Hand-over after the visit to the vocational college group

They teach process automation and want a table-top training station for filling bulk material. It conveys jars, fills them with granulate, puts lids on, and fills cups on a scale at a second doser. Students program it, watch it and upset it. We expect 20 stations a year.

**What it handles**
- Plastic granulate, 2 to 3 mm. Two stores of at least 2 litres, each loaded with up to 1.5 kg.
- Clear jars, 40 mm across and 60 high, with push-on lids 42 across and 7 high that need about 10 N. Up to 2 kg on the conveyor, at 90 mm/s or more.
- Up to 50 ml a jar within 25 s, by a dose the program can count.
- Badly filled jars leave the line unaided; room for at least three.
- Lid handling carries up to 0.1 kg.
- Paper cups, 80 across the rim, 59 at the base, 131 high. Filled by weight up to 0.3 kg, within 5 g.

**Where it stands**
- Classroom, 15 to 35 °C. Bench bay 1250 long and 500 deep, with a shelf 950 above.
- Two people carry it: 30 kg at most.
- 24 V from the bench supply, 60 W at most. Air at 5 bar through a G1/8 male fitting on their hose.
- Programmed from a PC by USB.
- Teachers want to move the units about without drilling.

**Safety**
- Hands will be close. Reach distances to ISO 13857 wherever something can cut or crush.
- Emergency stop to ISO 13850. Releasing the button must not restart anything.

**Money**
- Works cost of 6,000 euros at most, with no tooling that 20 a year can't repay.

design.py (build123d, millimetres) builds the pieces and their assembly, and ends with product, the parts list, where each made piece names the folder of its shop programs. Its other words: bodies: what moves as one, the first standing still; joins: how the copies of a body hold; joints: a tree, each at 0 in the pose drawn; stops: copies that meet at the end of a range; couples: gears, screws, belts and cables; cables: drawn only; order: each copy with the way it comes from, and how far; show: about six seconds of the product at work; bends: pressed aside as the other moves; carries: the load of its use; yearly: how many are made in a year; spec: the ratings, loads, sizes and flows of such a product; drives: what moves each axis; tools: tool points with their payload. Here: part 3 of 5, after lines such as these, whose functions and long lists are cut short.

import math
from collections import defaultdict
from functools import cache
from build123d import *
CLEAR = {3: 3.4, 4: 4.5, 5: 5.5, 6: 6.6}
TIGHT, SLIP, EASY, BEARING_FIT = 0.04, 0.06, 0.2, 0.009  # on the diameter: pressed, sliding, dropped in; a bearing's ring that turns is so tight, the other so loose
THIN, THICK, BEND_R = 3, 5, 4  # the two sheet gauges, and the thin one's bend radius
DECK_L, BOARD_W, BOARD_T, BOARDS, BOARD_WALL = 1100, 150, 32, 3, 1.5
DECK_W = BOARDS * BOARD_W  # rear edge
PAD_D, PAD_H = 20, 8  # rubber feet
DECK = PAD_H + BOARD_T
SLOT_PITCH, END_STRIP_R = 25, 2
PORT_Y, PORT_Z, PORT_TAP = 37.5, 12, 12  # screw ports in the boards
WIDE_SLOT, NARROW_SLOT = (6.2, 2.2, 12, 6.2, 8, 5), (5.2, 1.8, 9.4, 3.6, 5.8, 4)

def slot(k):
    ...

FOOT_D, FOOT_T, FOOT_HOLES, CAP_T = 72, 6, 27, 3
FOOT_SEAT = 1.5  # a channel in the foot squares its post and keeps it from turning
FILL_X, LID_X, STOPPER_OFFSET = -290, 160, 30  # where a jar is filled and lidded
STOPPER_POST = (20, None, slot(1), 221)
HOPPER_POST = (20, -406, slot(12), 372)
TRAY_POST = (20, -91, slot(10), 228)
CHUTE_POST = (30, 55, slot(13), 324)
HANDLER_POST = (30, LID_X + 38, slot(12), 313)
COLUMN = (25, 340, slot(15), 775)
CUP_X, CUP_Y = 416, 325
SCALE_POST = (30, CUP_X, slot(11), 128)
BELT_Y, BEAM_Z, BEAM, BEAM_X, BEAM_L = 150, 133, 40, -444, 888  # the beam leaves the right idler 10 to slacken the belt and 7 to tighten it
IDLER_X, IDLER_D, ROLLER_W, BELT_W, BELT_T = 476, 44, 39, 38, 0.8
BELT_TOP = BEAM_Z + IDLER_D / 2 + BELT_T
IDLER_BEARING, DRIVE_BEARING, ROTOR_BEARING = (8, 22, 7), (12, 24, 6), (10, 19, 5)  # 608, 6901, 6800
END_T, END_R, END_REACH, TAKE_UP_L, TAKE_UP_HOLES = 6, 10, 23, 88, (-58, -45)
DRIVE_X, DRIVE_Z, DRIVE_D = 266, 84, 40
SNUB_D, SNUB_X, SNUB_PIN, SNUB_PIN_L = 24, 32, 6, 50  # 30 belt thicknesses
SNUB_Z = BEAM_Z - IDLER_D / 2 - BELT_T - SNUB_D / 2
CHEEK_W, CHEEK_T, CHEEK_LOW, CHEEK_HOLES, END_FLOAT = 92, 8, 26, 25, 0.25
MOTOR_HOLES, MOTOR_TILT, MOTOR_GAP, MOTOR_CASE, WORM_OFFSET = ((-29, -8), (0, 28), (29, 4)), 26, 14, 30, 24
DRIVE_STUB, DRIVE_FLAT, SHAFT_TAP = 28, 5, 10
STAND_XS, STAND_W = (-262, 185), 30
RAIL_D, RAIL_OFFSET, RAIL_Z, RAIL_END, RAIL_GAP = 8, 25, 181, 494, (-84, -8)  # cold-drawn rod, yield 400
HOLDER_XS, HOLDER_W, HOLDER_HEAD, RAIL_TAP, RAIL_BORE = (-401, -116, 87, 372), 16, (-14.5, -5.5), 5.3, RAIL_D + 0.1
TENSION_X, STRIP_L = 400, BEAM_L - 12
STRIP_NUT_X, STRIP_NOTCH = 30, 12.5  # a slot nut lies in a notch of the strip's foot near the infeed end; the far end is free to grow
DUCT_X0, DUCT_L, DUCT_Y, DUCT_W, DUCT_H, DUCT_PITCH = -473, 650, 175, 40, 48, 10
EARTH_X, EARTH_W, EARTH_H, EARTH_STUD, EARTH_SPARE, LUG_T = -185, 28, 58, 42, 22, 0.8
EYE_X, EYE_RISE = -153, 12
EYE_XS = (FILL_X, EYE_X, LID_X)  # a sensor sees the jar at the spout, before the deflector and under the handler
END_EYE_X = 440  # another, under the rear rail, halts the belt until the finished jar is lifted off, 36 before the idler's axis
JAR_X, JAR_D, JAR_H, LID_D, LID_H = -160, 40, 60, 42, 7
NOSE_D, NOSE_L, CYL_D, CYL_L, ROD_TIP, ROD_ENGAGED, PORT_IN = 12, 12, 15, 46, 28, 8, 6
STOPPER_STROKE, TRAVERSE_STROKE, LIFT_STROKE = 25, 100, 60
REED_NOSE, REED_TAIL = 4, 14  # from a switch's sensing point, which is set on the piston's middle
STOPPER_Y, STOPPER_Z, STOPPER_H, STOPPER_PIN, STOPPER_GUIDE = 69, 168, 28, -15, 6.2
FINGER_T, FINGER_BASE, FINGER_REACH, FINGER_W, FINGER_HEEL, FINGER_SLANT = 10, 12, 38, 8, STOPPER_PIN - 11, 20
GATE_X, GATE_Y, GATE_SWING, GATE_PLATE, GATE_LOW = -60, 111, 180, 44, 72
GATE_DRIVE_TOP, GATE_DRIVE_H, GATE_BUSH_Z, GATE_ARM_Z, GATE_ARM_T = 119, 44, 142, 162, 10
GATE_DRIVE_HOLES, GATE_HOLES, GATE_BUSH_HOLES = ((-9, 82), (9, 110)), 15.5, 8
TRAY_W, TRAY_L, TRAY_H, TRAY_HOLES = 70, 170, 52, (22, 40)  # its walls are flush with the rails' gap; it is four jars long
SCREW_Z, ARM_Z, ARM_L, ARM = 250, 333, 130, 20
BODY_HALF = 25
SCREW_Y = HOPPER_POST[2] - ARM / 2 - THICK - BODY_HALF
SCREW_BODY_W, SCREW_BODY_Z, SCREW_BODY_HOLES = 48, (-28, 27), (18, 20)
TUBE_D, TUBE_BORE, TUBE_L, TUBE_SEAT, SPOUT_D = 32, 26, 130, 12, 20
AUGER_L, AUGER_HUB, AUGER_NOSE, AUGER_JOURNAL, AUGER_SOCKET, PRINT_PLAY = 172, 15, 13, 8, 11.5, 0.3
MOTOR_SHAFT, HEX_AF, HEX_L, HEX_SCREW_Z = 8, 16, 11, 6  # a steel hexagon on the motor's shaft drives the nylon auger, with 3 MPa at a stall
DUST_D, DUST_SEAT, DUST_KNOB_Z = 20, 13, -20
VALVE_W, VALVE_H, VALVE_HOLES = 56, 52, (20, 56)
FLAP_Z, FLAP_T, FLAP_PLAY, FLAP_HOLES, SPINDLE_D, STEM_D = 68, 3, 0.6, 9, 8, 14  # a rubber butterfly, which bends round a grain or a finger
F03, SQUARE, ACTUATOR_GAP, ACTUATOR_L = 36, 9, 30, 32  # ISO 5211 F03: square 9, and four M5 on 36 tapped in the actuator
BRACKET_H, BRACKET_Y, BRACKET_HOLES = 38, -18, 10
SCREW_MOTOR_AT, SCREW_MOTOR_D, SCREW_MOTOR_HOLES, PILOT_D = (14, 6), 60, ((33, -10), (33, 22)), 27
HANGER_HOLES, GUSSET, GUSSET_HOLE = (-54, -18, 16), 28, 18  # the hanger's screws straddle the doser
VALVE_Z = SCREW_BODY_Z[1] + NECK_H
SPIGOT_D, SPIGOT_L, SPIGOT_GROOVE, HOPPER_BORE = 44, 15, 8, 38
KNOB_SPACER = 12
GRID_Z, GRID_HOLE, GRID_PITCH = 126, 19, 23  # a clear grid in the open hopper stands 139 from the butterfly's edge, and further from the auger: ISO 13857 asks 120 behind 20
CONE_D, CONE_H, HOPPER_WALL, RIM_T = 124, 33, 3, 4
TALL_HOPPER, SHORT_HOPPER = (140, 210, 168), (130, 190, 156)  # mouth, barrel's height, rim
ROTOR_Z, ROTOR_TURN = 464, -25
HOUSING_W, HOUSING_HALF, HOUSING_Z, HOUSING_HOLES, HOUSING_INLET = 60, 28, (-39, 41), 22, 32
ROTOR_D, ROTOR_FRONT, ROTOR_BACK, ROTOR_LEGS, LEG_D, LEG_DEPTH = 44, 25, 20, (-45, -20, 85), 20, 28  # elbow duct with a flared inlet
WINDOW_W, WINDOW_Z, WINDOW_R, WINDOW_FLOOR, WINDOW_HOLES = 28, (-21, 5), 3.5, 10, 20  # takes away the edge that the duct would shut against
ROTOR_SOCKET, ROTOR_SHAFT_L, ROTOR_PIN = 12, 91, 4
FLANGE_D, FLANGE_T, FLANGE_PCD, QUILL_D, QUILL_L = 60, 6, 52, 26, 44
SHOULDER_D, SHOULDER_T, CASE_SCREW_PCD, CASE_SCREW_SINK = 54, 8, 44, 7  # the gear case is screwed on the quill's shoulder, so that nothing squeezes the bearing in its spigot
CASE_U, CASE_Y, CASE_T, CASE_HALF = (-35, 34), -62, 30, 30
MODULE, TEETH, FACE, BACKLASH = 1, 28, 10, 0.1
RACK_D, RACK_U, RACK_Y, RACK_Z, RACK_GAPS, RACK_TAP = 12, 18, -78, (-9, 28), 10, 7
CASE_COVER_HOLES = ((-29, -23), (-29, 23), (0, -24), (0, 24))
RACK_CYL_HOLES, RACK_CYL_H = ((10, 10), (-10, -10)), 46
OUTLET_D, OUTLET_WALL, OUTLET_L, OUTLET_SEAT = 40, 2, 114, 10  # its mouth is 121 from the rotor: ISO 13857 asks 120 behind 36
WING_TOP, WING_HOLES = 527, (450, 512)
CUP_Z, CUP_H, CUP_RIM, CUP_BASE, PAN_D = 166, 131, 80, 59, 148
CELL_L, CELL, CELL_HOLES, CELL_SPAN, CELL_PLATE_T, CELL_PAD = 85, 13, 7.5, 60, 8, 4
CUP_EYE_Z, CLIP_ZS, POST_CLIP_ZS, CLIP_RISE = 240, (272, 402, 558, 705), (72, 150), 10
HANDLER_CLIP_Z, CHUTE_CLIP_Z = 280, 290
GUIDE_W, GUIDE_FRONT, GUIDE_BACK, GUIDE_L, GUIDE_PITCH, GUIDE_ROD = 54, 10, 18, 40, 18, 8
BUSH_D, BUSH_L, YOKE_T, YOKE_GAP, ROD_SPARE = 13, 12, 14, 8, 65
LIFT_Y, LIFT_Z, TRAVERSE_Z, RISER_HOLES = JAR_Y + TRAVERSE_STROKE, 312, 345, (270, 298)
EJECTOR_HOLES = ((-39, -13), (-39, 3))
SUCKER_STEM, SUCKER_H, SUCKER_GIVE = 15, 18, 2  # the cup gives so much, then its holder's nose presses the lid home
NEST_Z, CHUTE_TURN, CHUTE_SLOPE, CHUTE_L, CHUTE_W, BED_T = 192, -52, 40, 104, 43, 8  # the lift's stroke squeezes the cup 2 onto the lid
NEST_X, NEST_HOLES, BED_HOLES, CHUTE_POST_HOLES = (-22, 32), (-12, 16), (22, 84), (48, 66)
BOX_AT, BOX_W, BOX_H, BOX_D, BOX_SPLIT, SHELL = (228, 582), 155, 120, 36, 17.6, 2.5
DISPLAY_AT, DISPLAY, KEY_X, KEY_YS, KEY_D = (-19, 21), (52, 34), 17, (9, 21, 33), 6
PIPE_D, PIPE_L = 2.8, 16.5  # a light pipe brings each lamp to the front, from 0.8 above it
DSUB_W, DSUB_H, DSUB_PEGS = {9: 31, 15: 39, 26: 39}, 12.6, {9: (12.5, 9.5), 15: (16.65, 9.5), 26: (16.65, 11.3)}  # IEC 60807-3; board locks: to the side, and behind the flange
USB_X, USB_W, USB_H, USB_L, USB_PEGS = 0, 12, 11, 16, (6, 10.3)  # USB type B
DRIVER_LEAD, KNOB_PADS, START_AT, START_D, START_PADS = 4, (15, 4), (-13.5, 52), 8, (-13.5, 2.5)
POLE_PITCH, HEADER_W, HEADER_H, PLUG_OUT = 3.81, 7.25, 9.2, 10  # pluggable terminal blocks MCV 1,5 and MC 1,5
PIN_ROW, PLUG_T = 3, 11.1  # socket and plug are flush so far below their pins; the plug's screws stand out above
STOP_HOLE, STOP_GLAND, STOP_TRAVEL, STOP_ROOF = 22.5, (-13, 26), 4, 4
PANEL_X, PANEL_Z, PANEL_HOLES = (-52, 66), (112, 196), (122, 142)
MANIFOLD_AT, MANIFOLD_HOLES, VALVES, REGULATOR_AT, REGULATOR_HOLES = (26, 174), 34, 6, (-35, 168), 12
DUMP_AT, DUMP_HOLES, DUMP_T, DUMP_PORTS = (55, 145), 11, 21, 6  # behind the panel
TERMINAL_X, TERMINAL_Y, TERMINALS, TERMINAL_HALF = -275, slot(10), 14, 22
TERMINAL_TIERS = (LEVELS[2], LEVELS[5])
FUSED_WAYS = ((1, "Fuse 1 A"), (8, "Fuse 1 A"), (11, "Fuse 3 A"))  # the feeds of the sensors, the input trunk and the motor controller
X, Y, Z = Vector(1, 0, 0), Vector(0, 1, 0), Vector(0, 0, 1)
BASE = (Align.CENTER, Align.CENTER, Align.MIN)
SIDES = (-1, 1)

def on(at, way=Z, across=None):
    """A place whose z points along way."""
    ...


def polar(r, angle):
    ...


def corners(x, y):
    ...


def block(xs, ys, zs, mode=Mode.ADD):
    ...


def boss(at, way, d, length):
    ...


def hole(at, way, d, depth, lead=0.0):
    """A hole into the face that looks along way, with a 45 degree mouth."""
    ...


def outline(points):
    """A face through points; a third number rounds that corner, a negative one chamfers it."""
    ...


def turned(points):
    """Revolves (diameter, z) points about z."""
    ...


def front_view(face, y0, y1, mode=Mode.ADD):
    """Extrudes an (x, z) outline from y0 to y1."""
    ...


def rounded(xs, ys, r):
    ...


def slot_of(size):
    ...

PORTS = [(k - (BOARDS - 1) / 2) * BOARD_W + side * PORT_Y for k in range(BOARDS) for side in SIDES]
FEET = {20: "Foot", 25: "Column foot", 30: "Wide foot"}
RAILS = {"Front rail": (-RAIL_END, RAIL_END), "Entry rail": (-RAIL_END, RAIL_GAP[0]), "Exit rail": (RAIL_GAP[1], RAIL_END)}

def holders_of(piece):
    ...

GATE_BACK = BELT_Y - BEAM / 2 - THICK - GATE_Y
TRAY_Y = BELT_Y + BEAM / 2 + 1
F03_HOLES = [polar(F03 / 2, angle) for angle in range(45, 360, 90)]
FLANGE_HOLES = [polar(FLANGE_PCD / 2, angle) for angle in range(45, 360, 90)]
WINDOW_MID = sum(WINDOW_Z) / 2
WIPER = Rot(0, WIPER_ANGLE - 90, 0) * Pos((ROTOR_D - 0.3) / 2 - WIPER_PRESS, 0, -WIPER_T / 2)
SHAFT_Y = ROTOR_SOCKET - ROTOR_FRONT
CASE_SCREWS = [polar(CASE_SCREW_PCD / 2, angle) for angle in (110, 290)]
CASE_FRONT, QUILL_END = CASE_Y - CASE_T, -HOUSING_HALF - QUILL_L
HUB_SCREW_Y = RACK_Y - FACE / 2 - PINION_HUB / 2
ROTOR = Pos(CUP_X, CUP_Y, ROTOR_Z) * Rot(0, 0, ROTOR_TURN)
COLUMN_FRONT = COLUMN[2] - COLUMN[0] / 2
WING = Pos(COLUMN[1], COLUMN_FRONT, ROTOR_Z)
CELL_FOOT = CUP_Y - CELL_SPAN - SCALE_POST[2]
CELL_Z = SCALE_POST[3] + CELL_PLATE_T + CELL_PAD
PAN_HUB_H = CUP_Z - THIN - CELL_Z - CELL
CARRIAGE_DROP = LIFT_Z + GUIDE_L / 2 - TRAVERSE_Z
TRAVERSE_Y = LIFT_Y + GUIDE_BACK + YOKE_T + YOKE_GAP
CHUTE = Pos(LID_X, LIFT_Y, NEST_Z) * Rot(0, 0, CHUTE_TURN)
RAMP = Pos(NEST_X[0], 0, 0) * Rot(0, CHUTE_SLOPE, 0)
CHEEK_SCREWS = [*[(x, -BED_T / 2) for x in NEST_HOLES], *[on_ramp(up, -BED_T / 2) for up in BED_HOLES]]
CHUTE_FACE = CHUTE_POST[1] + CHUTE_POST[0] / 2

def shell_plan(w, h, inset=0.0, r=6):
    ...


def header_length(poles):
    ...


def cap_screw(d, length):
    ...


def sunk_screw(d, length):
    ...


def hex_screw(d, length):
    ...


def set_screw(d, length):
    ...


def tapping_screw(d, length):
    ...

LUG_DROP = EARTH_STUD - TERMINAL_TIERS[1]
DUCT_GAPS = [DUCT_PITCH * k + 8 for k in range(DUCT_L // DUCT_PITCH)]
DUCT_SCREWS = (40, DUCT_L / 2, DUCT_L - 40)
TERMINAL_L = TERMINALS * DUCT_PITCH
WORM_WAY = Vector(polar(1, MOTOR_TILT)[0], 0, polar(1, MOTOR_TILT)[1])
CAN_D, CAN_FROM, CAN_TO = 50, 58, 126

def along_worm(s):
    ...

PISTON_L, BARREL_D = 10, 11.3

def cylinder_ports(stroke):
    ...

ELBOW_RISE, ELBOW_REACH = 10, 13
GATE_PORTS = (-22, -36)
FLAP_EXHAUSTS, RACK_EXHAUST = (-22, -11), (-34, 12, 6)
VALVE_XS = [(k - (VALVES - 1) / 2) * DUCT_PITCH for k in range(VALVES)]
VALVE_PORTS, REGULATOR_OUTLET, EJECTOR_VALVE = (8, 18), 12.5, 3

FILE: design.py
def make_dump_valve():
    """Inlet and outlet on top; below, a second outlet and the silencer; the coil stands between the screws."""
    with BuildPart() as part:
        extrude(rounded((-11, 11), (-18, 18), 2), DUMP_T)
        extrude(rounded((-9, 9), (-6.5, 6.5), 2), DUMP_T + 20)
        for side, end in corners(1, 1):
            boss((side * DUMP_PORTS, end * 18, DUMP_T / 2), Y * end, 7, 14 if side > 0 > end else 4)
        for side in SIDES:
            hole((0, side * DUMP_HOLES, DUMP_T), Z, CLEAR[4], DUMP_T)
    return part.part


G18, G18_PITCH = 9.73, 0.907


def make_regulator():
    with BuildPart() as part:
        extrude(rounded((-16.5, 16.5), (-6, 32), 2), 30)
        boss((0, -6, 15), -Y, 26, 44)
        boss((0, -50, 15), -Y, 8, 8)
        boss((0, 32, 15), Y, 10, 12)
        boss((REGULATOR_OUTLET, 32, VALVE_PORTS[0]), Y, 7, 4)
        hole((-16.5, 12, 15), -X, G18, 8)  # G1/8 inlet
        hole((0, 17, 30), Z, G18, 8)
        for side in SIDES:
            hole((side * REGULATOR_HOLES, 0, 30), Z, CLEAR[4], 30)
    return part.part


def make_regulator_knob():
    with BuildPart() as part:
        turned([(0, 12), (10 - 2 * TIGHT, 12), (10 - 2 * TIGHT, 0), (17, 0), (17, 27, 3), (0, 27)])
    return part.part


def make_gauge():
    with BuildPart() as part:
        turned([(0, -6), (G18, -6), (G18, 0), (27, 0), (27, 12), (23, 12), (23, 10.5), (0, 10.5)])
    return part.part


# ======== Sensors and electrics

def barrel_sensor(d, length):
    """Its face is z = 0, and it looks along -z."""
    with BuildPart() as part:
        turned([(0, 0), (d, 0, -0.3), (d, 0.8 * length), (0.7 * d, 0.8 * length), (0.7 * d, length), (0, length)])
    return part.part


def angled_plug(d, reach):
    """Sits on a sensor's end of diameter d; the lead leaves along +x."""
    with BuildPart() as part:
        turned([(0.97 * d, -5), (d + 3, -5), (d + 3, d + 3, 2), (0, d + 3), (0, 0), (0.97 * d, 0)])
        with Locations(on((0, 0, d / 2 + 1), X)):
            Cone(d / 2 - 0.5, 2.5, reach, align=BASE)
    return part.part


def make_load_cell():
    end = (CELL_L - CELL_SPAN) / 2
    with BuildPart() as part:
        block((-CELL / 2, CELL / 2), (-end, CELL_L - end), (0, CELL))
        for side in SIDES:
            hole((CELL / 2, CELL_SPAN / 2 + side * 4, CELL / 2), X, 10, CELL)
            hole((0, side * CELL_HOLES, CELL), Z, CLEAR[4], CELL)
            hole((0, CELL_SPAN + side * CELL_HOLES, CELL), Z, 3, CELL)
    return part.part


def make_display():
    with BuildPart() as part:
        Box(DISPLAY[0] + 6, DISPLAY[1] + 4, BOX_D - SHELL - BOX_SPLIT - 0.4, align=BASE)
        extrude(shell_plan(*DISPLAY, 0.4, r=1), BOX_D - BOX_SPLIT - 0.6)
    return part.part


def make_key():
    with BuildPart() as part:
        Box(6, 6, 4, align=BASE)
        Cylinder(KEY_D / 2 - 0.1, BOX_D - BOX_SPLIT + 1, align=BASE)
    return part.part


def make_light_pipe():
    """The outside of the panel is z = 0. It is bonded in, as a sintered hole strays too far for a press fit."""
    with BuildPart() as part:
        turned([(0, -PIPE_L), (PIPE_D, -PIPE_L, -0.2), (PIPE_D, 0), (PIPE_D + 1.2, 0), (PIPE_D + 1.2, 0.8, 0.6), (0, 0.8)])
    return part.part


def dsub_shell(poles, y0, y1, mode=Mode.ADD):
    half, mid = DSUB_W[poles] / 2 - 7 + (TIGHT / 2 if mode == Mode.ADD else 0), DSUB_H / 2
    front_view(outline([(1.4 - half, mid - 4, 2), (half - 1.4, mid - 4, 2), (half, mid + 4, 2), (-half, mid + 4, 2)]), y0, y1, mode)


def dsub_socket(poles):
    """Its flange is y = 0, and it opens toward +y. Its housing lies on the board, and two soldered locks take the plug's pull."""
    reach, back = DSUB_PEGS[poles]
    with BuildPart() as part:
        block((-DSUB_W[poles] / 2, DSUB_W[poles] / 2), (-back - 3.5, 0), (0, DSUB_H))
        dsub_shell(poles, 0, 6)
        for side in SIDES:
            boss((side * reach, -back, 0), -Z, 3.1, 3)
    return part.part


HOOD_L = {9: 27, 15: 38, 26: 38}


def dsub_plug(poles):
    half, length = DSUB_W[poles] / 2, HOOD_L[poles]
    with BuildPart() as part:
        extrude(Pos(0, 0, -1.2) * outline([(-half, 0.3), (half, 0.3), (half, 0.55 * length, 3), (7, length, 2), (-7, length, 2), (-half, 0.55 * length, 3)]), DSUB_H + 2.4)
        dsub_shell(poles, 0, 6, Mode.SUBTRACT)
        for side in SIDES:  # the jack screws' knurled heads
            boss((side * DSUB_PEGS[poles][0], length / 2, DSUB_H / 2), Y, 4.5, length / 2)
    return part.part


USB_NOSE, USB_HOOD = (8.4, 7.3), 36


def make_usb_socket():
    """Its mouth is y = 0, and it opens toward +y."""
    with BuildPart() as part:
        block((-USB_W / 2, USB_W / 2), (-USB_L, 0), (0, USB_H))
        for side in SIDES:
            boss((side * USB_PEGS[0], -USB_PEGS[1], 1), -Z, 1.5, 4)
        front_view(Pos(0, USB_H / 2) * shell_plan(*USB_NOSE, r=1), -8.5, 0, Mode.SUBTRACT)
    return part.part


def make_usb_plug():
    with BuildPart() as part:
        front_view(Pos(0, USB_H / 2) * shell_plan(*USB_NOSE, -TIGHT / 2, r=1), -8.5, 1)
        front_view(Pos(0, USB_H / 2) * shell_plan(15, 13, r=3), 1, USB_HOOD)
    return part.part


def make_computer_plug():
    """USB type A, lying flat; the lead comes in along +x."""
    with BuildPart() as part:
        extrude(rounded((0, 28), (-8, 8), 3), 8)
        block((28, 40), (-6, 6), (1.75, 6.25))
    return part.part


def terminal_header(poles):
    """Stands on the board at z = 0, with its pins on y = 0."""
    with BuildPart() as part:
        with Locations((0, HEADER_W / 2 - PIN_ROW, 0)):
            Box(header_length(poles), HEADER_W, HEADER_H, align=BASE)
        with Locations((0, HEADER_W / 2 - PIN_ROW, 2.5)):
            Box(header_length(poles) - 1.6, HEADER_W - 1.6, HEADER_H, align=BASE, mode=Mode.SUBTRACT)
    return part.part


def terminal_plug(poles):
    with BuildPart() as part:
        with Locations((0, HEADER_W / 2 - PIN_ROW, 2.5)):
            Box(header_length(poles) - 1.6 + TIGHT, HEADER_W - 1.6, HEADER_H - 2.5, align=BASE)
        with Locations((0, PLUG_T / 2 - PIN_ROW, HEADER_H)):
            Box(header_length(poles) - 0.6, PLUG_T, PLUG_OUT, align=BASE)
    return part.part


def make_start_button():
    """The outside of the panel is z = 0."""
    with BuildPart() as part:
        turned([(0, -13), (START_D - 1, -13), (START_D + 0.6, -SHELL - 0.3), (START_D + 0.6, -SHELL), (START_D, -SHELL), (START_D, 0), (10, 0), (10, 1.5), (6, 1.5), (6, 4, 1), (0, 4)])
    return part.part


def make_potentiometer():
    """The inside of the panel is z = 0."""
    with BuildPart() as part:
        turned([(0, -9), (16, -9), (16, 0), (7, 0), (7, 6.5), (6.05, 6.5), (6.05, -5), (0, -5)])
    return part.part


def make_stop_switch():
    with BuildPart() as part:
        turned([(0, -36), (20, -36), (20, -14), (22, -14), (22, 0), (29, 0), (29, 5, -1), (16.1, 5), (16.1, -12), (0, -12)])
    return part.part


def make_mushroom():
    with BuildPart() as part:
        turned([(0, STOP_TRAVEL - 12), (16, STOP_TRAVEL - 12), (16, 5.5 + STOP_TRAVEL), (31, 5.5 + STOP_TRAVEL), (40, 31), (40, 38, 4), (0, 39)])
    return part.part


# ======== What the station works on

def make_cup():
    with BuildPart() as part:
        turned([(0, 0), (CUP_BASE, 0), (CUP_RIM - 4, CUP_H - 3), (CUP_RIM, CUP_H - 3), (CUP_RIM, CUP_H, 1), (CUP_RIM - 5.2, CUP_H), (CUP_BASE - 1.2, 1), (0, 1)])
    return part.part


def make_jar():
    """Its tapered lip and the lid's mouth catch an offset of 1.6."""
    with BuildPart() as part:
        turned([(0, 0), (JAR_D, 0, 2), (JAR_D, JAR_H - 2.5), (JAR_D - 2, JAR_H), (JAR_D - 3, JAR_H), (JAR_D - 3, 2), (0, 2)])
    return part.part


def make_jar_lid():
    with BuildPart() as part:
        turned([(0, LID_H), (LID_D, LID_H, 1), (LID_D, 0), (JAR_D - TIGHT, 0, -0.6), (JAR_D - TIGHT, LID_H - 1.5), (0, LID_H - 1.5)])
    return part.part


# ======== Putting it together
# Steel set screws, cylinder noses, the cup holder, the rack and the flap's screws are locked with medium thread lock; a cylinder is turned to point its ports before that cures.
# The screws at the hoppers go in dry.

PLACES, BODIES, JOINS = defaultdict(list), defaultdict(list), []
SCREWS = {"Cap": (cap_screw, "ISO4762 M"), "Hex": (hex_screw, "ISO4017 M"), "Sunk": (sunk_screw, "ISO10642 M"), "Set": (set_screw, "ISO4026 M"), "Tapping": (tapping_screw, "TAPPING ")}
STANDARD = {}


def numbers(vector):
    return [round(v, 4) for v in Vector(vector)]


class Bench:
    """Notes each copy's place, its body and the way it goes on, in the fitter's order. Places and ways are in the bench's own frame."""

    def __init__(self, frame=Location(), body="frame"):
        self.frame, self.body, self.steps = frame, body, []

    def point(self, at):
        return (self.frame * Pos(Vector(at))).position

    def way(self, way):
        return self.point(way) - self.frame.position

    def within(self, place, body=None):
        bench = Bench(self.frame * place, body or self.body)
        bench.steps = self.steps
        return bench

    def copy(self, piece, place=Location(), body=None, **joins):
        PLACES[piece].append(self.frame * place)
        name = f"{piece}-{len(PLACES[piece])}"
        BODIES[body or self.body].append(name)
        JOINS.extend([name, other, kind] for kind, other in joins.items())
        return name

    def put(self, names, way=Z, travel=60):
        self.steps.append({"put": names, "from": numbers(self.way(way)), "travel": travel})
        return names

    def fit(self, piece, place=Location(), way=Z, travel=60, body=None, **joins):
        return self.put([self.copy(piece, place, body, **joins)], way, travel)[0]

    def lay(self, piece, place, how, body=None, **joins):
        self.steps.append({"put": [self.copy(piece, place, body, **joins)], "in_place": how})

    def take(self, name, bench, way=Z, travel=60):
        self.steps.append({"group": name, "steps": bench.steps})
        self.put(["@" + name], way, travel)

    def screws(self, kind, d, length, spots, way, body=None, travel=None):
        piece = f"{kind} screw {'' if kind == 'Tapping' else 'M'}{d}x{length}"
        STANDARD[piece] = {"bought": f"{SCREWS[kind][1]}{d}x{length}"}
        return self.put([self.copy(piece, on(at, way), body) for at in spots], way, travel or length + 2)

    def slots(self, kind, way, travel):
        """The step at which a profile gets all its slot nuts and clips."""
        return kind, self.way(way), self.put([], way, travel)

    def slot_in(self, piece, slots, at, way, **joins):
        slots[2].append(Bench().copy(piece, on(self.point(at), self.way(way), slots[1]), **joins))

    def bolt(self, slots, spots, way, t, head="Cap"):
        """Screws through a thickness t into slot nuts; the spots lie on the profile's face."""
        d = slots[0][5]
        for at in spots:
            self.slot_in(f"Slot nut M{d}", slots, at, way)
        return self.screws(head, d, {4: {3: 8, 3.8: 8, 5: 10}, 5: {3: 10, 5: 12, 6: 12, 7: 14}}[d][t], [Vector(at) + way * t for at in spots], way)

    def bearing(self, size, place, way, turning, still, shaft=None, seat=None):
        inner = self.copy(f"Bearing {size} inner", place, turning, **({"press": shaft} if shaft else {}))
        outer = self.copy(f"Bearing {size} outer", place, still, **({"press": seat} if seat else {}))
        return self.put([inner, outer], way, 45)


LEADS = {}  # ends of tubes and wires: name -> body, point, way


def port(name, bench, at, way, body=None):
    LEADS[name] = (body or bench.body, bench.point(at), bench.way(way))


def throttle(bench, name, at, way, outlet):
    bench.fit("Pressure elbow" if name == "lift B" else "Throttle", on(at, way, outlet), way, 12)
    port(name, bench, Vector(at) + way * ELBOW_RISE + outlet * ELBOW_REACH, outlet)


def air_cylinder(bench, name, piece, stroke, moving, outlets, reed, far=None):
    """Screws a cylinder in by its nose, and gives it its throttles, its home switch, and another switch at the travel far."""
    bench.put([bench.copy(f"{piece} cylinder"), bench.copy(f"{piece} piston", body=moving)], -Z, 60)
    bench.fit("Rod nut", Pos(0, 0, ROD_TIP - ROD_ENGAGED - 2), Z, 12, moving)
    for z, end, outlet in zip(cylinder_ports(stroke), "AB", outlets):
        throttle(bench, f"{name} {end}", (CYL_D / 2, 0, z), X, outlet)
    home, barrel = -2 * PORT_IN - stroke - PISTON_L / 2, f"{piece} cylinder-{len(PLACES[f'{piece} cylinder'])}"
    if far:  # clipped on beside the guide block, and slid into it
        bench.steps.append({"put": [bench.copy("Reed switch", on((0, 0, home + far), Z, -X), clamp=barrel)], "path": [numbers(bench.way(move)) for move in (Z * (-42 - home - far), X * -20)]})
        port(f"{name} far", bench, (-BARREL_D / 2 - 3.5, 0, home + far - REED_TAIL), -Z)
    side = Vector(polar(1, reed))
    bench.fit("Reed switch", on((0, 0, home), Z, side), side, 20, clamp=barrel)
    port(f"{name} reed", bench, side * (BARREL_D / 2 + 3.5) + Z * (home - REED_TAIL), -Z)


# ---- The deck
station = Bench()
for k in range(BOARDS):
    station.fit("Deck board", Pos(0, (k + 0.5) * BOARD_W, PAD_H), Y, 20)


def end_strip(side):
    x = side * (DECK_L / 2 - THIN)
    station.fit("End strip", on((x, DECK_W / 2, PAD_H), X * side, Y * side), X * side, 20)
    station.screws("Cap", 5, 12, [(side * DECK_L / 2, DECK_W / 2 + y, PAD_H + PORT_Z) for y in PORTS], X * side)


end_strip(-1)
deck = station.slots(WIDE_SLOT, X, DECK_L)
end_strip(1)
station.put([station.copy("Rubber foot", Pos(x, (k + 0.5) * BOARD_W + (k - 1) * PORT_Y, PAD_H), glue=f"Deck board-{k + 1}") for k in range(BOARDS) for x in (-400, 400)], -Z, 10)

duct = station.fit("Duct", Pos(DUCT_X0, DUCT_Y + DUCT_W / 2, DECK))
station.bolt(deck, [(DUCT_X0 + x, slot(7), DECK) for x in DUCT_SCREWS], Z, THIN)
station.fit("Duct cover", Pos(DUCT_X0, DUCT_Y + DUCT_W / 2, DECK + DUCT_H), Z, 20, snap=duct)
TERMINAL_0 = DUCT_X0 + min(DUCT_GAPS, key=lambda x: abs(DUCT_X0 + x - TERMINAL_X))
terminals = station.fit("Terminal strip", Pos(TERMINAL_0, TERMINAL_Y, DECK))
station.put([station.copy(fuse, Pos(TERMINAL_0 + k * DUCT_PITCH, TERMINAL_Y, DECK + 48), press=terminals) for k, fuse in FUSED_WAYS], Z, 10)
station.bolt(deck, [(TERMINAL_0 + x, TERMINAL_Y, DECK) for x in (-12, TERMINAL_L + 2)], Z, THIN)
for k in range(TERMINALS):
    for tier, z in enumerate(TERMINAL_TIERS):
        for side, face in zip(SIDES, ("in", "out")):
            port(f"{face} {tier}.{k}", station, (TERMINAL_0 + k * DUCT_PITCH, TERMINAL_Y + side * (TERMINAL_HALF - 3), DECK + z), Y * side)
station.fit("Earth bracket", Pos(EARTH_X, slot(5), DECK))
station.bolt(deck, [(EARTH_X, slot(5), DECK)], Z, THIN)
station.screws("Cap", 5, 10, [(EARTH_X, slot(5) + 18 - THIN / 2, DECK + EARTH_STUD)], -Y)
stud = station.within(on((EARTH_X, slot(5) + 18 + THIN / 2, DECK + EARTH_STUD), Y, -X))
stud.fit("Cable lug", travel=8)
stud.fit("Nut M5", Pos(0, 0, LUG_T), Z, 8)
port("earth", stud, (0, -LUG_DROP, 9), Z)
DECK_CLIPS = ((-8, slot(4)), (298, slot(1)))
for x, y in DECK_CLIPS:
    station.slot_in("Deck clip", deck, (x, y, DECK), Z, clamp="Deck board-1")


def erect(piece, row, x=None, cap=True):
    """Screws a post to its foot and the foot to the deck; nuts and clips slide in before the cap goes on."""
    size, x, y, top = row[0], row[1] if x is None else x, row[2], row[3]
    bench = Bench(Pos(x, y, DECK))
    bench.fit(FEET[size])
    name = bench.fit(piece, Pos(0, 0, FOOT_T - FOOT_SEAT))
    bench.screws("Sunk", 6, 20, [(0, 0, 0)], -Z)
    station.take(name.lower().replace("-", " "), bench)
    spots, washer = [Vector(x + side * FOOT_HOLES, y, DECK) for side in SIDES], 1 if FEET[size] == "Wide foot" else 0
    if washer:
        station.put([station.copy("Washer M5", Pos(at + Z * FOOT_T)) for at in spots], Z, 5)
    station.bolt(deck, spots, Z, FOOT_T + washer)
    if cap:
        slots = station.slots(slot_of(size), Z, top)
        station.fit(f"Post cap {size}", Pos(x, y, top), Z, 10, press=name)
        return slots


# ---- The conveyor, built on the bench; its origin is the middle of the beam's section at x = 0
for x in STAND_XS:
    station.put([station.copy("Stand", Pos(x, BELT_Y, DECK) * Rot(0, 0, angle)) for angle in (0, 180)])
    station.bolt(deck, [(x, BELT_Y + side * SLOT_PITCH / 2, DECK) for side in SIDES], Z, THIN)
conveyor = Bench(Pos(0, BELT_Y, BEAM_Z))
FLANK = BEAM / 2
conveyor.fit("Beam", on((BEAM_X, 0, 0), X, Y))
STRIP_STOP = (BEAM_X + STRIP_NUT_X, 0, FLANK)  # a nut jammed in the top slot keeps the belt from dragging the strip along
slide = Bench(conveyor.frame)
slide.fit("Slide strip", Pos(BEAM_X, 0, FLANK))
slide.fit("Slot nut M5", Pos(STRIP_STOP), -Z, 10)
conveyor.take("slide strip", slide, -X, BEAM_L + 10)
beam_slots = conveyor.slots(WIDE_SLOT, X, BEAM_L + 10)
conveyor.screws("Set", 5, WIDE_SLOT[4], [STRIP_STOP], Z)
conveyor.fit("Idler fork", Pos(-IDLER_X, 0, 0), -X, 20)
conveyor.screws("Sunk", 6, 20, [(BEAM_X - END_T, 0, 0)], -X)
for side, body in zip(SIDES, ("left idler", "right idler")):
    idler = Bench(conveyor.frame * on((side * IDLER_X, 0, 0), -Y, X))
    roller = idler.fit("Idler", body=body)
    idler.fit("Idler shaft")
    for end in SIDES:
        idler.bearing(608, on((0, 0, end * (ROLLER_W / 2 - IDLER_BEARING[2])), Z * end), Z * end, "frame", body, seat=roller)
    if side > 0:
        for end in SIDES:
            idler.fit("Take up plate", on((0, 0, end * FLANK), Z * end, X), Z * end, 10)
            idler.screws("Cap", 5, 12, [(0, 0, end * (FLANK + THICK))], Z * end)
    conveyor.take(body, idler, X * side, 80)
for side in SIDES:
    conveyor.screws("Cap", 5, 14, [(-IDLER_X, side * (FLANK + END_T), 0)], Y * side)
    conveyor.bolt(beam_slots, [(IDLER_X + x, side * FLANK, 0) for x in TAKE_UP_HOLES], Y * side, THICK)
    lug, onward = Bench(conveyor.frame * on((TENSION_X, side * FLANK, 0), Y * side, X * side)), X * side
    lug.fit("Tension block")
    lug.screws("Set", 3, 20, [(side * (IDLER_X + END_REACH - TAKE_UP_L - TENSION_X - 20), 10, 3)], -onward)
    lug.fit("Tension nut", on((side * 6, 10, 3), onward, Y), onward, 7)
    conveyor.take("rear tensioner" if side > 0 else "front tensioner", lug, Y * side, 10)
    conveyor.bolt(beam_slots, [(TENSION_X, side * FLANK, 0)], Y * side, 6)


def drive_cheek(side):
    conveyor.fit("Drive cheek", on((DRIVE_X, side * FLANK, DRIVE_Z - BEAM_Z), Y * side, -X * side), Y * side, 50)
    conveyor.bolt(beam_slots, [(DRIVE_X + end * CHEEK_HOLES, side * FLANK, 0) for end in SIDES], Y * side, THICK)


drive_cheek(1)
FLAT_WAY = Vector(-1, 0, 1).normalized()
drive = conveyor.within(Pos(DRIVE_X, 0, DRIVE_Z - BEAM_Z))
spool = Bench(drive.frame * on((0, 0, 0), -Y, FLAT_WAY), "drive roller")
roller = spool.fit("Drive roller")
for end in SIDES:
    spool.bearing(6901, on((0, 0, end * FLANK), Z * end), Z * end, "drive roller", "frame", shaft=roller)
drive.take("drive roller", spool, -Y, 60)
for side, body in zip(SIDES, ("left snub", "right snub")):
    snub = drive.within(on((side * SNUB_X, 0, SNUB_Z - DRIVE_Z), -Y))
    snub.fit("Dowel 6x50", Pos(0, 0, -SNUB_PIN_L / 2))
    snub.fit("Snub roller", body=body)
drive_cheek(-1)
conveyor.lay("Belt", Pos(0, 0, -BEAM_Z), "threaded")  # its prepared ends are hot-spliced in place, so a change takes off only the nip guard
drive.fit("Nip guard", Pos(0, 0, -CHEEK_LOW - THIN), -Z, 60)
for end in SIDES:
    drive.screws("Cap", 4, 8, [(end * (CHEEK_W / 2 + THIN), side * (FLANK + CHEEK_T / 2), 0) for side in SIDES], X * end)


def jar_sensor(eye, name, way, travel):
    """Slides a clamp along the rail, and gives it its sensor and plug."""
    eye.fit("Eye clamp", way=way, travel=travel)
    eye.screws("Set", 4, 6, [(-8, -RAIL_D / 2 - 6, 0)], -Y)
    sensor = eye.fit("Jar sensor", on((0, 3, EYE_RISE), -Y), -Y, 20)
    eye.fit("Sensor nut M8", on((0, -11, EYE_RISE), -Y), -Y, 20)
    eye.fit("Plug M8", on((0, -27, EYE_RISE), -Y, -X), -Y, 10, press=sensor)  # pushed on, then held by its coupling nut
    port(name, eye, (-24, -30.8, EYE_RISE), -X)

# ---- Guide rails: each gets its sensors, holders and caps on the bench, and goes on as a whole
for piece, side in (("Front rail", -1), ("Entry rail", 1), ("Exit rail", 1)):
    (x0, x1), out = RAILS[piece], Y * side
    bench = Bench(Pos(0, BELT_Y + side * RAIL_OFFSET, RAIL_Z))
    rod = bench.fit(piece, on((x0, 0, 0), X, out))
    for k, x in reversed(list(enumerate(EYE_XS if side < 0 else (), 1))):
        jar_sensor(bench.within(Pos(x, 0, 0)), f"jar sensor {k}", -X, x - x0 + 20)
    if piece == "Exit rail":
        jar_sensor(bench.within(Pos(END_EYE_X, 0, 0) * Rot(180, 0, 0)), "end sensor", X, x1 - END_EYE_X + 20)
    for x in holders_of(piece):
        bench.fit("Rail holder", Pos(x, side * (FLANK - RAIL_OFFSET), BEAM_Z - RAIL_Z) * Rot(0, 0, 90 + 90 * side), out, 20)
        bench.screws("Cap", 3, 10, [(x, side * (FLANK - RAIL_OFFSET - HOLDER_HEAD[0]), 0)], out)
    for x, way in ((x0, -X), (x1, X)):
        bench.fit("Rail cap", on((x, 0, 0), way), way, 10, press=rod)
    conveyor.take(piece.lower(), bench, out, 20)
    conveyor.bolt(beam_slots, [(x, side * FLANK, 0) for x in holders_of(piece)], out, THICK)

# ---- Belt motor; then the conveyor goes on its stands
motor = drive.within(Pos(0, -FLANK - CHEEK_T, 0))
motor.put([motor.copy("Belt gearbox"), motor.copy("Belt motor", on(along_worm(CAN_FROM), WORM_WAY)), motor.copy("Belt sleeve", on((0, 0, 0), -Y, FLAT_WAY), "drive roller")], -Y, 40)
motor.screws("Cap", 5, 50, [(x, -MOTOR_GAP - MOTOR_CASE, z) for x, z in MOTOR_HOLES], -Y)
motor.screws("Set", 4, 5, [FLAT_WAY * (DRIVE_FLAT + 5) - Y * 7], FLAT_WAY, "drive roller")
for name, way in (("belt motor", -Y), ("belt encoder", Y)):
    port(name, motor, along_worm(CAN_FROM - 4) + way * (CAN_D / 2 + 1), way)
station.take("conveyor", conveyor, Z, 150)
conveyor = station.within(conveyor.frame)
for side in SIDES:
    conveyor.bolt(beam_slots, [(x, side * FLANK, 0) for x in STAND_XS], Y * side, THIN)

# ---- Deflector and reject tray
gate = Bench(Pos(GATE_X, GATE_Y, 0))
gate.fit("Gate plate", on((0, GATE_BACK + THICK, 0), -Y, X))
gate.put([gate.copy("Gate actuator", Pos(0, 0, GATE_DRIVE_TOP)), gate.copy("Gate actuator shaft", Pos(0, 0, GATE_DRIVE_TOP), "gate")], -Y, 20)
gate.screws("Cap", 4, 30, [(x, 3 - GATE_BACK, z) for x, z in GATE_DRIVE_HOLES], -Y)
for z, end in zip(GATE_PORTS, "AB"):
    throttle(gate, f"gate {end}", (15, -6, GATE_DRIVE_TOP + z), X, Vector(0, -1, -1).normalized() if end == "A" else -Z)
port("gate switch", gate, (-15, 0, GATE_DRIVE_TOP - GATE_DRIVE_H + 7), -X)
gate.fit("Gate spindle", Pos(0, 0, GATE_DRIVE_TOP + 2), Z, 40, "gate")
gate.screws("Set", 4, 5, [(-7.5, 0, GATE_DRIVE_TOP + 8)], -X, "gate")
gate.fit("Gate bearing", Pos(0, 0, GATE_BUSH_Z), Z, 40)
gate.screws("Sunk", 3, 12, [(side * GATE_BUSH_HOLES, GATE_BACK + THICK, GATE_BUSH_Z + 5) for side in SIDES], Y)
gate.fit("Gate arm", Pos(0, 0, GATE_ARM_Z), Z, 20, "gate")
gate.screws("Set", 4, 8, [(-11, 0, GATE_ARM_Z + GATE_ARM_T / 2)], -X, "gate")
station.take("deflector", gate, -Y, 140)
conveyor.bolt(beam_slots, [(GATE_X + side * GATE_HOLES, -FLANK, 0) for side in SIDES], -Y, THICK)
tray_slots = erect("Tray post", TRAY_POST)
tray = station.within(Pos(TRAY_POST[1] + TRAY_POST[0] / 2 + TRAY_W / 2, TRAY_Y, BELT_TOP - THIN - 0.5))
tray.fit("Reject tray", travel=90)
tray.put([tray.copy("Washer M4", on((THIN - TRAY_W / 2, TRAY_POST[2] - TRAY_Y, z), X)) for z in TRAY_HOLES], X, 5)
tray.bolt(tray_slots, [(-TRAY_W / 2, TRAY_POST[2] - TRAY_Y, z) for z in TRAY_HOLES], X, 3.8)

# ---- Stoppers
for k, x in enumerate((FILL_X, LID_X), 1):
    post_slots, body = erect("Stopper post", STOPPER_POST, x + STOPPER_OFFSET), f"finger {k}"
    face = STOPPER_OFFSET - STOPPER_POST[0] / 2
    for z in POST_CLIP_ZS:
        station.slot_in("Post clip", post_slots, (x + face + STOPPER_POST[0], STOPPER_POST[2], z), X, clamp=f"Stopper post-{k}")
    stopper = station.within(Pos(x, STOPPER_Y, STOPPER_Z))
    stopper.fit("Stopper bracket", way=-X, travel=20)
    stopper.bolt(post_slots, [(face, STOPPER_POST[2] - STOPPER_Y, side * 8) for side in SIDES], -X, THICK)
    air_cylinder(stopper.within(on((0, 0, 0), Y, Z)), f"stopper {k}", "Stopper", STOPPER_STROKE, body, (Y, Y), -90)
    stopper.fit("Stopper finger", Pos(0, ROD_TIP - ROD_ENGAGED, 0), Y, 20, body)
    stopper.fit("Dowel 6x55", on((STOPPER_PIN, ROD_TIP - ROD_ENGAGED + FINGER_BASE, 0), -Y), Y, 60, body)
    stopper.screws("Set", 4, 8, [(FINGER_HEEL, ROD_TIP - ROD_ENGAGED + FINGER_BASE / 2, 0)], -X, body)

# ---- Air panel, arm and screw doser
hopper_slots = erect("Hopper post", HOPPER_POST)
panel = station.within(on((HOPPER_POST[1], HOPPER_POST[2] - HOPPER_POST[0] / 2, 0), -Y, X))
panel.fit("Air panel", travel=20)
panel.bolt(hopper_slots, [(0, z, 0) for z in PANEL_HOLES], Z, THICK)
manifold = panel.within(Pos(*MANIFOLD_AT, THICK))
manifold.fit("Manifold", way=Y)
manifold.screws("Cap", 4, 12, [(side * MANIFOLD_HOLES, 0, 8) for side in SIDES], Z, travel=45)
for k, x in enumerate(VALVE_XS):
    for end, z in zip("AB", VALVE_PORTS):
        port(f"valve {k} {end}", manifold, (x, -22, z), -Y)
port("manifold air", manifold, (VALVE_XS[1], 22, VALVE_PORTS[0]), Y)
port("manifold onward", manifold, (-38, 22, VALVE_PORTS[1]), Y)
port("manifold coils", manifold, (30, 11, 16), X)
regulator = panel.within(Pos(*REGULATOR_AT, THICK))
regulator.fit("Regulator knob", on((0, 32, 15), Y), Y, 20, press=regulator.fit("Regulator", way=Y, travel=100))
regulator.fit("Gauge", Pos(0, 17, 30), Z, 10)
port("regulator", regulator, (REGULATOR_OUTLET, 36, VALVE_PORTS[0]), Y)
regulator.screws("Cap", 4, 35, [(side * REGULATOR_HOLES, 0, 30) for side in SIDES], Z)
dump = panel.within(on((*DUMP_AT, 0), -Z, -X))
dump.fit("Dump valve", travel=20)
dump.screws("Cap", 4, 25, [(0, side * DUMP_HOLES, DUMP_T) for side in SIDES], Z)
for name, side, end in (("in", 1, 1), ("out", -1, 1), ("second out", -1, -1)):
    port(f"dump {name}", dump, (side * DUMP_PORTS, end * 22, DUMP_T / 2), Y * end)
port("dump coil", dump, (0, 0, DUMP_T + 20), Z)

ARM_X = HOPPER_POST[1] + HOPPER_POST[0] / 2
arm = Bench(Pos(ARM_X, HOPPER_POST[2], ARM_Z))
arm_name = arm.fit("Hopper arm", on((0, 0, 0), X, Y))
arm_slots = arm.slots(NARROW_SLOT, X, ARM_L + 10)
arm.fit("Post cap 20", on((ARM_L, 0, 0), X, Y), X, 10, press=arm_name)
for side in SIDES:
    arm.fit("Gusset", on((0, 0, side * ARM / 2), Z * side, X), Z * side, 20)
    arm.bolt(arm_slots, [(GUSSET_HOLE, 0, side * ARM / 2)], Z * side, THIN)

doser = Bench(Pos(FILL_X, SCREW_Y, SCREW_Z))
REAR = BODY_HALF + THICK
doser.fit("Hanger", on((0, REAR, 0), -Y, X))
doser.take("arm", arm, Y, 20)
doser.bolt(arm_slots, [(x, REAR, ARM_Z - SCREW_Z) for x in HANGER_HOLES], -Y, THICK, "Sunk")
doser.fit("Screw housing", way=-Y)
doser.screws("Sunk", 4, 12, [(x, REAR, z) for x, z in corners(*SCREW_BODY_HOLES)], Y)
doser.fit("Neck", Pos(0, 0, SCREW_BODY_Z[1]), Z, 80)
doser.fit("Valve body", way=Z)
doser.screws("Sunk", 4, 12, [(side * VALVE_HOLES[0], REAR, VALVE_HOLES[1]) for side in SIDES], Y)
doser.fit("Valve spindle", on((0, 0, FLAP_Z), -Y, X), -Y, 60, "flap")
flap = doser.within(Pos(0, 0, FLAP_Z), "flap")
flap.fit("Valve flap", travel=40)
flap.put([flap.copy("Washer M3", Pos(0, side * FLAP_HOLES, FLAP_T)) for side in SIDES], Z, 40)
flap.screws("Cap", 3, 8, [(0, side * FLAP_HOLES, FLAP_T + 0.5) for side in SIDES], Z)
actuator = Bench(doser.frame * on((0, -BODY_HALF - ACTUATOR_GAP, FLAP_Z), -Y, X))
actuator.put([actuator.copy("Valve actuator"), actuator.copy("Actuator coil"), actuator.copy("Coil plug"), actuator.copy("Actuator hub", body="flap")])
actuator.put([actuator.copy("Exhaust throttle", on((x, -19, 16), -Y, Z)) for x in FLAP_EXHAUSTS], -Y, 8)
actuator.fit("Actuator bracket", Rot(0, 180, 0), -Z, 20)
actuator.screws("Cap", 5, 10, [(x, y, -THIN) for x, y in F03_HOLES], -Z)
port("valve air", actuator, (-37, -6, 16), -X)
port("valve coil", actuator, (41, 8, 17), -Y)
doser.take("valve drive", actuator, -Y, 50)
for side in SIDES:
    doser.screws("Cap", 4, 8, [(side * (VALVE_W / 2 + THIN), BRACKET_Y, FLAP_Z + end * BRACKET_HOLES) for end in SIDES], X * side)
auger = Bench(doser.frame * on((0, REAR, 0), -Y, X))
auger.put([auger.copy("Screw motor"), auger.copy("Screw motor shaft", body="auger")])
worm = Bench(auger.frame * Pos(0, 0, 3.5), "auger")
worm.fit("Auger")
worm.fit("Auger driver", Rot(0, 0, -90), -Z, 14)
auger.take("flight", worm, Z, 20)
auger.screws("Set", 4, 8, [(11, 0, 3.5 + HEX_SCREW_Z)], X, "auger")
port("screw motor", auger, (*SCREW_MOTOR_AT, -92), -Z)
port("screw encoder", auger, (SCREW_MOTOR_AT[0] + 12, SCREW_MOTOR_AT[1], -92), -Z)
doser.take("auger", auger, Y, AUGER_L + 10)
doser.screws("Cap", 4, 12, [(x, BODY_HALF, z) for x, z in SCREW_MOTOR_HOLES], -Y)
tube = doser.within(on((0, TUBE_SEAT - BODY_HALF, 0), -Y, X))
tube.fit("Screw tube", travel=TUBE_L + 20)
tube.screws("Set", 4, 8, [(TUBE_D / 2 + 8, 0, TUBE_SEAT / 2)], X)
tube.fit("Tube cap", Pos(0, 0, TUBE_L), Z, 20)
tube.screws("Cap", 3, 10, [(0, TUBE_D / 2, TUBE_L - 4.5)], Y)
doser.fit("Dust cup", Pos(0, 0, SCREW_BODY_Z[0]), -Z, 20)
for side in SIDES:
    doser.fit("Hand knob", on((side * ((DUST_D - EASY - 3.8) / 2 + 20), 0, DUST_KNOB_Z), X * side), X * side, 22)
station.take("screw doser", doser, Z, 190)
station.bolt(hopper_slots, [(ARM_X, HOPPER_POST[2], ARM_Z + side * (ARM / 2 + GUSSET_HOLE)) for side in SIDES], X, THIN)
doser = station.within(doser.frame)


def hopper(frame, size, sizes):
    shell = station.fit(f"{size} hopper", frame)
    station.fit(f"{size} granulate", frame, Z, CONE_H + sizes[1] + 30, rests=shell)
    if size == "Tall":
        station.fit("Hopper grid", frame * Pos(0, 0, GRID_Z), Z, CONE_H + sizes[1], glue=shell)
    return shell


hopper(doser.frame * Pos(0, 0, VALVE_Z + VALVE_H), "Tall", TALL_HOPPER)
GROOVE_Z = VALVE_Z + VALVE_H - SPIGOT_GROOVE
doser.fit("Knob spacer", on((-VALVE_W / 2, 0, GROOVE_Z), -X), -X, 10)
doser.fit("Hand knob", on((-VALVE_W / 2 - KNOB_SPACER, 0, GROOVE_Z), -X), -X, 22)
doser.screws("Cap", 5, 8, [(VALVE_W / 2, 0, GROOVE_Z)], X)  # hopper and grid guard the auger, so they come off only with a key

# ---- Lid chute
chute_slots = erect("Chute post", CHUTE_POST)
station.slot_in("Deck clip", chute_slots, (CHUTE_POST[1] - CHUTE_POST[0] / 2, CHUTE_POST[2], CHUTE_CLIP_Z), -X, clamp="Chute post-1")
chute = station.within(CHUTE)
chute.fit("Near cheek", way=Z, travel=120)
station.bolt(chute_slots, [(CHUTE_FACE, CHUTE_POST[2], NEST_Z + z) for z in CHUTE_POST_HOLES], X, THICK)
nest = chute.fit("Lid nest", way=Y, travel=20)
chute.fit("Chute bed", RAMP, Y, 20)
chute.screws("Cap", 3, 12, [(x, -CHUTE_W / 2 - THICK, z) for x, z in CHEEK_SCREWS], -Y)
chute.fit("Far cheek", on((0, CHUTE_W / 2 + THIN, 0), -Y, X), Y, 20)
chute.screws("Cap", 3, 10, [(x, CHUTE_W / 2 + THIN, z) for x, z in CHEEK_SCREWS], Y)
chute.fit("Lid sensor", on((LID_D / 2 + 0.5, 0, 3.5), X), X, 15)
chute.fit("Sensor nut M5", on((NEST_X[1], 0, 3.5), X), X, 30)
port("lid sensor", chute, (LID_D / 2 + 36.5, 0, 3.5), X)
chute.fit("Jar lid", travel=20, rests=nest)

# ---- Handler: both slides have the same block, bushes and rod size
handler_slots = erect("Handler post", HANDLER_POST)
for way in (-Y, Y):
    station.slot_in("Deck clip", handler_slots, Vector(*HANDLER_POST[1:3], HANDLER_CLIP_Z) + way * HANDLER_POST[0] / 2, way, clamp="Handler post-1")


def guide(bench, name, stroke, moving, outlets, reed, far):
    housing = bench.fit("Guide block")
    for z, way in ((-1, -Z), (GUIDE_L + 1, Z)):
        bench.put([bench.copy("Guide bush", on((side * GUIDE_PITCH, 0, z), -way), press=housing) for side in SIDES], way, 15)
    air_cylinder(bench.within(on((0, 0, NOSE_L), -Z, -Y)), name.lower(), name, stroke, moving, outlets, reed, far)


def yoke(frame, name, moving):
    bench = Bench(frame, moving)
    plate = bench.fit(f"{name} yoke", Pos(0, 0, -YOKE_GAP))
    bench.put([bench.copy(f"{name} rod", Pos(side * GUIDE_PITCH, 0, -YOKE_GAP - YOKE_T), press=plate) for side in SIDES], Z, 20)
    return bench


lift = Bench(Pos(LID_X, LIFT_Y, LIFT_Z), "carriage")
STEM_Z = -YOKE_GAP - YOKE_T
SUCKER_Z = LIFT_Z + STEM_Z - SUCKER_STEM - SUCKER_H
LID_TRAVEL = SUCKER_Z + SUCKER_GIVE - BELT_TOP - JAR_H - 1.5  # until the lid is home on the jar
guide(lift, "Lift", LIFT_STROKE, "sucker", (-Z, -Z), 90, LID_TRAVEL)
sucker = yoke(lift.frame, "Lift", "sucker")
stem = sucker.fit("Cup holder", Pos(0, 0, STEM_Z), -Z, 10)
sucker.fit("Suction cup", Pos(0, 0, STEM_Z - SUCKER_STEM), -Z, 10, press=stem)
port("sucker", sucker, (-15, 0, STEM_Z - 7), -X)
lift.take("sucker", sucker, -Z, 115)
traverse = Bench(on((LID_X, TRAVERSE_Y, TRAVERSE_Z), Y, Z))
guide(traverse, "Traverse", TRAVERSE_STROKE, "carriage", (Y, Y), 180, TRAVERSE_STROKE)
carriage = yoke(traverse.frame, "Traverse", "carriage")
carriage.take("lift", lift, -Z, 20)
carriage.screws("Cap", 4, 16, [(CARRIAGE_DROP, side * GUIDE_PITCH, -YOKE_GAP - THICK) for side in SIDES], Z)
ejector = carriage.within(on(((EJECTOR_HOLES[0][1] + EJECTOR_HOLES[1][1]) / 2, EJECTOR_HOLES[0][0], STEM_Z), -Z, Y))
ejector.fit("Ejector", travel=30)
ejector.screws("Cap", 3, 25, [(0, side * 8, 16) for side in SIDES], Z)
port("ejector air", ejector, (0, 20, 8), Y)
port("ejector vacuum", ejector, (0, -20, 8), -Y)
port("vacuum switch", ejector, (-7, 15, 8), Y)
traverse.take("carriage", carriage, -Z, 160)
RISER_X = LID_X + GUIDE_BACK
riser = traverse.within(traverse.frame.inverse() * on((RISER_X, TRAVERSE_Y, 0), X, Y))
riser.fit("Riser", travel=20)
riser.screws("Cap", 4, 12, [(GUIDE_L / 2, TRAVERSE_Z + side * GUIDE_PITCH, THICK) for side in SIDES], Z)
station.take("handler", traverse, Z, 150)
station.bolt(handler_slots, [(RISER_X + THICK, HANDLER_POST[2], z) for z in RISER_HOLES], -X, THICK)

# ---- Column and scale
column_slots = erect("Column", COLUMN)
for z in CLIP_ZS:
    station.slot_in("Post clip", column_slots, (COLUMN[1] - COLUMN[0] / 2, COLUMN[2], z), -X, clamp="Column-1")
erect("Scale post", SCALE_POST, cap=False)
weigher = station.within(Pos(CUP_X, SCALE_POST[2], SCALE_POST[3]))
weigher.fit("Cell plate")
weigher.screws("Sunk", 6, 20, [(0, 0, CELL_PLATE_T)], Z)
weigher.screws("Set", 5, 20, [(0, CELL_FOOT + CELL_SPAN, CELL_PLATE_T + CELL_PAD - 0.5 - 20)], -Z)  # overload stop, set 0.5 under the cell
weigher.fit("Nut M5", on((0, CELL_FOOT + CELL_SPAN, 0), -Z), -Z, 12)
cell = station.within(Pos(CUP_X, CUP_Y - CELL_SPAN, CELL_Z))
cell.fit("Load cell")
cell.screws("Cap", 4, 25, [(0, side * CELL_HOLES, CELL) for side in SIDES], Z)
port("load cell", cell, (-CELL / 2, 0, CELL / 2), -X)
cell.fit("Pan hub", Pos(0, CELL_SPAN, CELL))
pan = cell.fit("Pan", Pos(0, CELL_SPAN, CELL + PAN_HUB_H))
station.screws("Sunk", 3, 20, [(CUP_X, CUP_Y + side * CELL_HOLES, CUP_Z) for side in SIDES], Z)

# ---- Rotor doser
station.fit("Doser wing", WING, -Y, 20)
station.bolt(column_slots, [(COLUMN[1], COLUMN_FRONT, z) for z in WING_HOLES], -Y, THICK)
head = Bench(ROTOR)
head.fit("Rotor housing")
quill = Bench(ROTOR * on((0, -HOUSING_HALF, 0), -Y, X))
quill_name = quill.fit("Quill")
quill.bearing(6800, Pos(0, 0, -2), -Z, "rotor", "frame", seat=quill_name)
quill.bearing(6800, Pos(0, 0, QUILL_L - ROTOR_BEARING[2]), Z, "rotor", "frame", seat=quill_name)
rotor = Bench(ROTOR * on((0, 0, 0), -Y, X), "rotor")
rotor.fit("Rotor")
rotor_shaft = rotor.fit("Rotor shaft", Pos(0, 0, -SHAFT_Y), Z, 20)
rotor.fit("Dowel 4x40", on((-20, 0, ROTOR_FRONT - ROTOR_SOCKET / 2), X), X, 45, press=rotor_shaft)
quill.take("rotor", rotor, -Z, 85)
head.take("quill", quill, -Y, 55)
# A spanner reaches these from the side, so that the rotor comes out for cleaning with its whole drive, and keeps its timing
head.screws("Hex", 4, 12, [(x, -HOUSING_HALF - FLANGE_T, z) for x, z in FLANGE_HOLES], -Y)
lip = Bench(ROTOR)
lip.fit("Wiper", WIPER, Y, 30, glue=lip.fit("Wiper holder"))
head.take("wiper", lip, X, 20)
head.screws("Cap", 3, 8, [(HOUSING_W / 2 + THIN, side * WINDOW_HOLES, WINDOW_MID) for side in SIDES], X)
head.fit("Gear case", way=-Y, travel=50)
head.screws("Cap", 4, 30, [(x, CASE_FRONT + CASE_SCREW_SINK, z) for x, z in CASE_SCREWS], -Y)
ram = Bench(ROTOR * Pos(RACK_U, RACK_Y, CASE_HALF))
ram.put([ram.copy("Rack cylinder"), ram.copy("Rack piston", body="rack")])
ram.fit("Rack", Pos(0, 0, -CASE_HALF), -Z, 10, "rack")
ram.fit("Push in fitting", Pos(0, 0, RACK_CYL_H), Z, 10)
ram.fit("Exhaust throttle", on(RACK_EXHAUST, Y), Y, 8)
port("rotor air", ram, (0, 0, RACK_CYL_H + 22), Z)
port("rotor coil", ram, (-46, 4, 22), -X)
head.take("rack drive", ram, Z, 45)
head.screws("Cap", 4, 50, [(RACK_U + x, RACK_Y + y, CASE_HALF + RACK_CYL_H - 2) for x, y in RACK_CYL_HOLES], Z)
head.fit("Pinion", on((0, RACK_Y + FACE / 2, 0), -Y, X), -Y, 40, "rotor")
head.screws("Set", 4, 6, [(-10, HUB_SCREW_Y, 0)], -X, "rotor")
cover = head.within(on((0, CASE_FRONT, 0), -Y, X))
cover.fit("Gear cover", travel=20)
cover.screws("Cap", 3, 8, [(x, y, THIN) for x, y in CASE_COVER_HOLES], Z)
pointer = head.within(on((0, SHAFT_Y - ROTOR_SHAFT_L + 7, 0), -Y, X) * Rot(0, 0, 110), "rotor")
pointer.fit("Pointer", travel=12)
pointer.screws("Set", 3, 6, [(9, 0, 3.5)], X)
head.fit("Outlet tube", Pos(0, 0, HOUSING_Z[0] + OUTLET_SEAT - OUTLET_L), -Z, 15)
head.screws("Set", 5, 8, [(OUTLET_D / 2 + 8, 0, HOUSING_Z[0] + OUTLET_SEAT / 2)], X, travel=12)  # the tube guards the rotor, so it comes off only with a key
station.take("rotor doser", head, ROTOR.y_axis.direction * -1, 100)
head = station.within(ROTOR)
head.screws("Cap", 5, 12, [(x, HOUSING_HALF + THICK, z) for x, z in corners(HOUSING_HOLES, HOUSING_HOLES)], Y)
SHOULDER = Pos(CUP_X, CUP_Y, ROTOR_Z + HOUSING_Z[1])
shell = hopper(SHOULDER, "Short", SHORT_HOPPER)
head.screws("Cap", 5, 10, [(HOUSING_W / 2, 0, HOUSING_Z[1] - SPIGOT_GROOVE)], X)
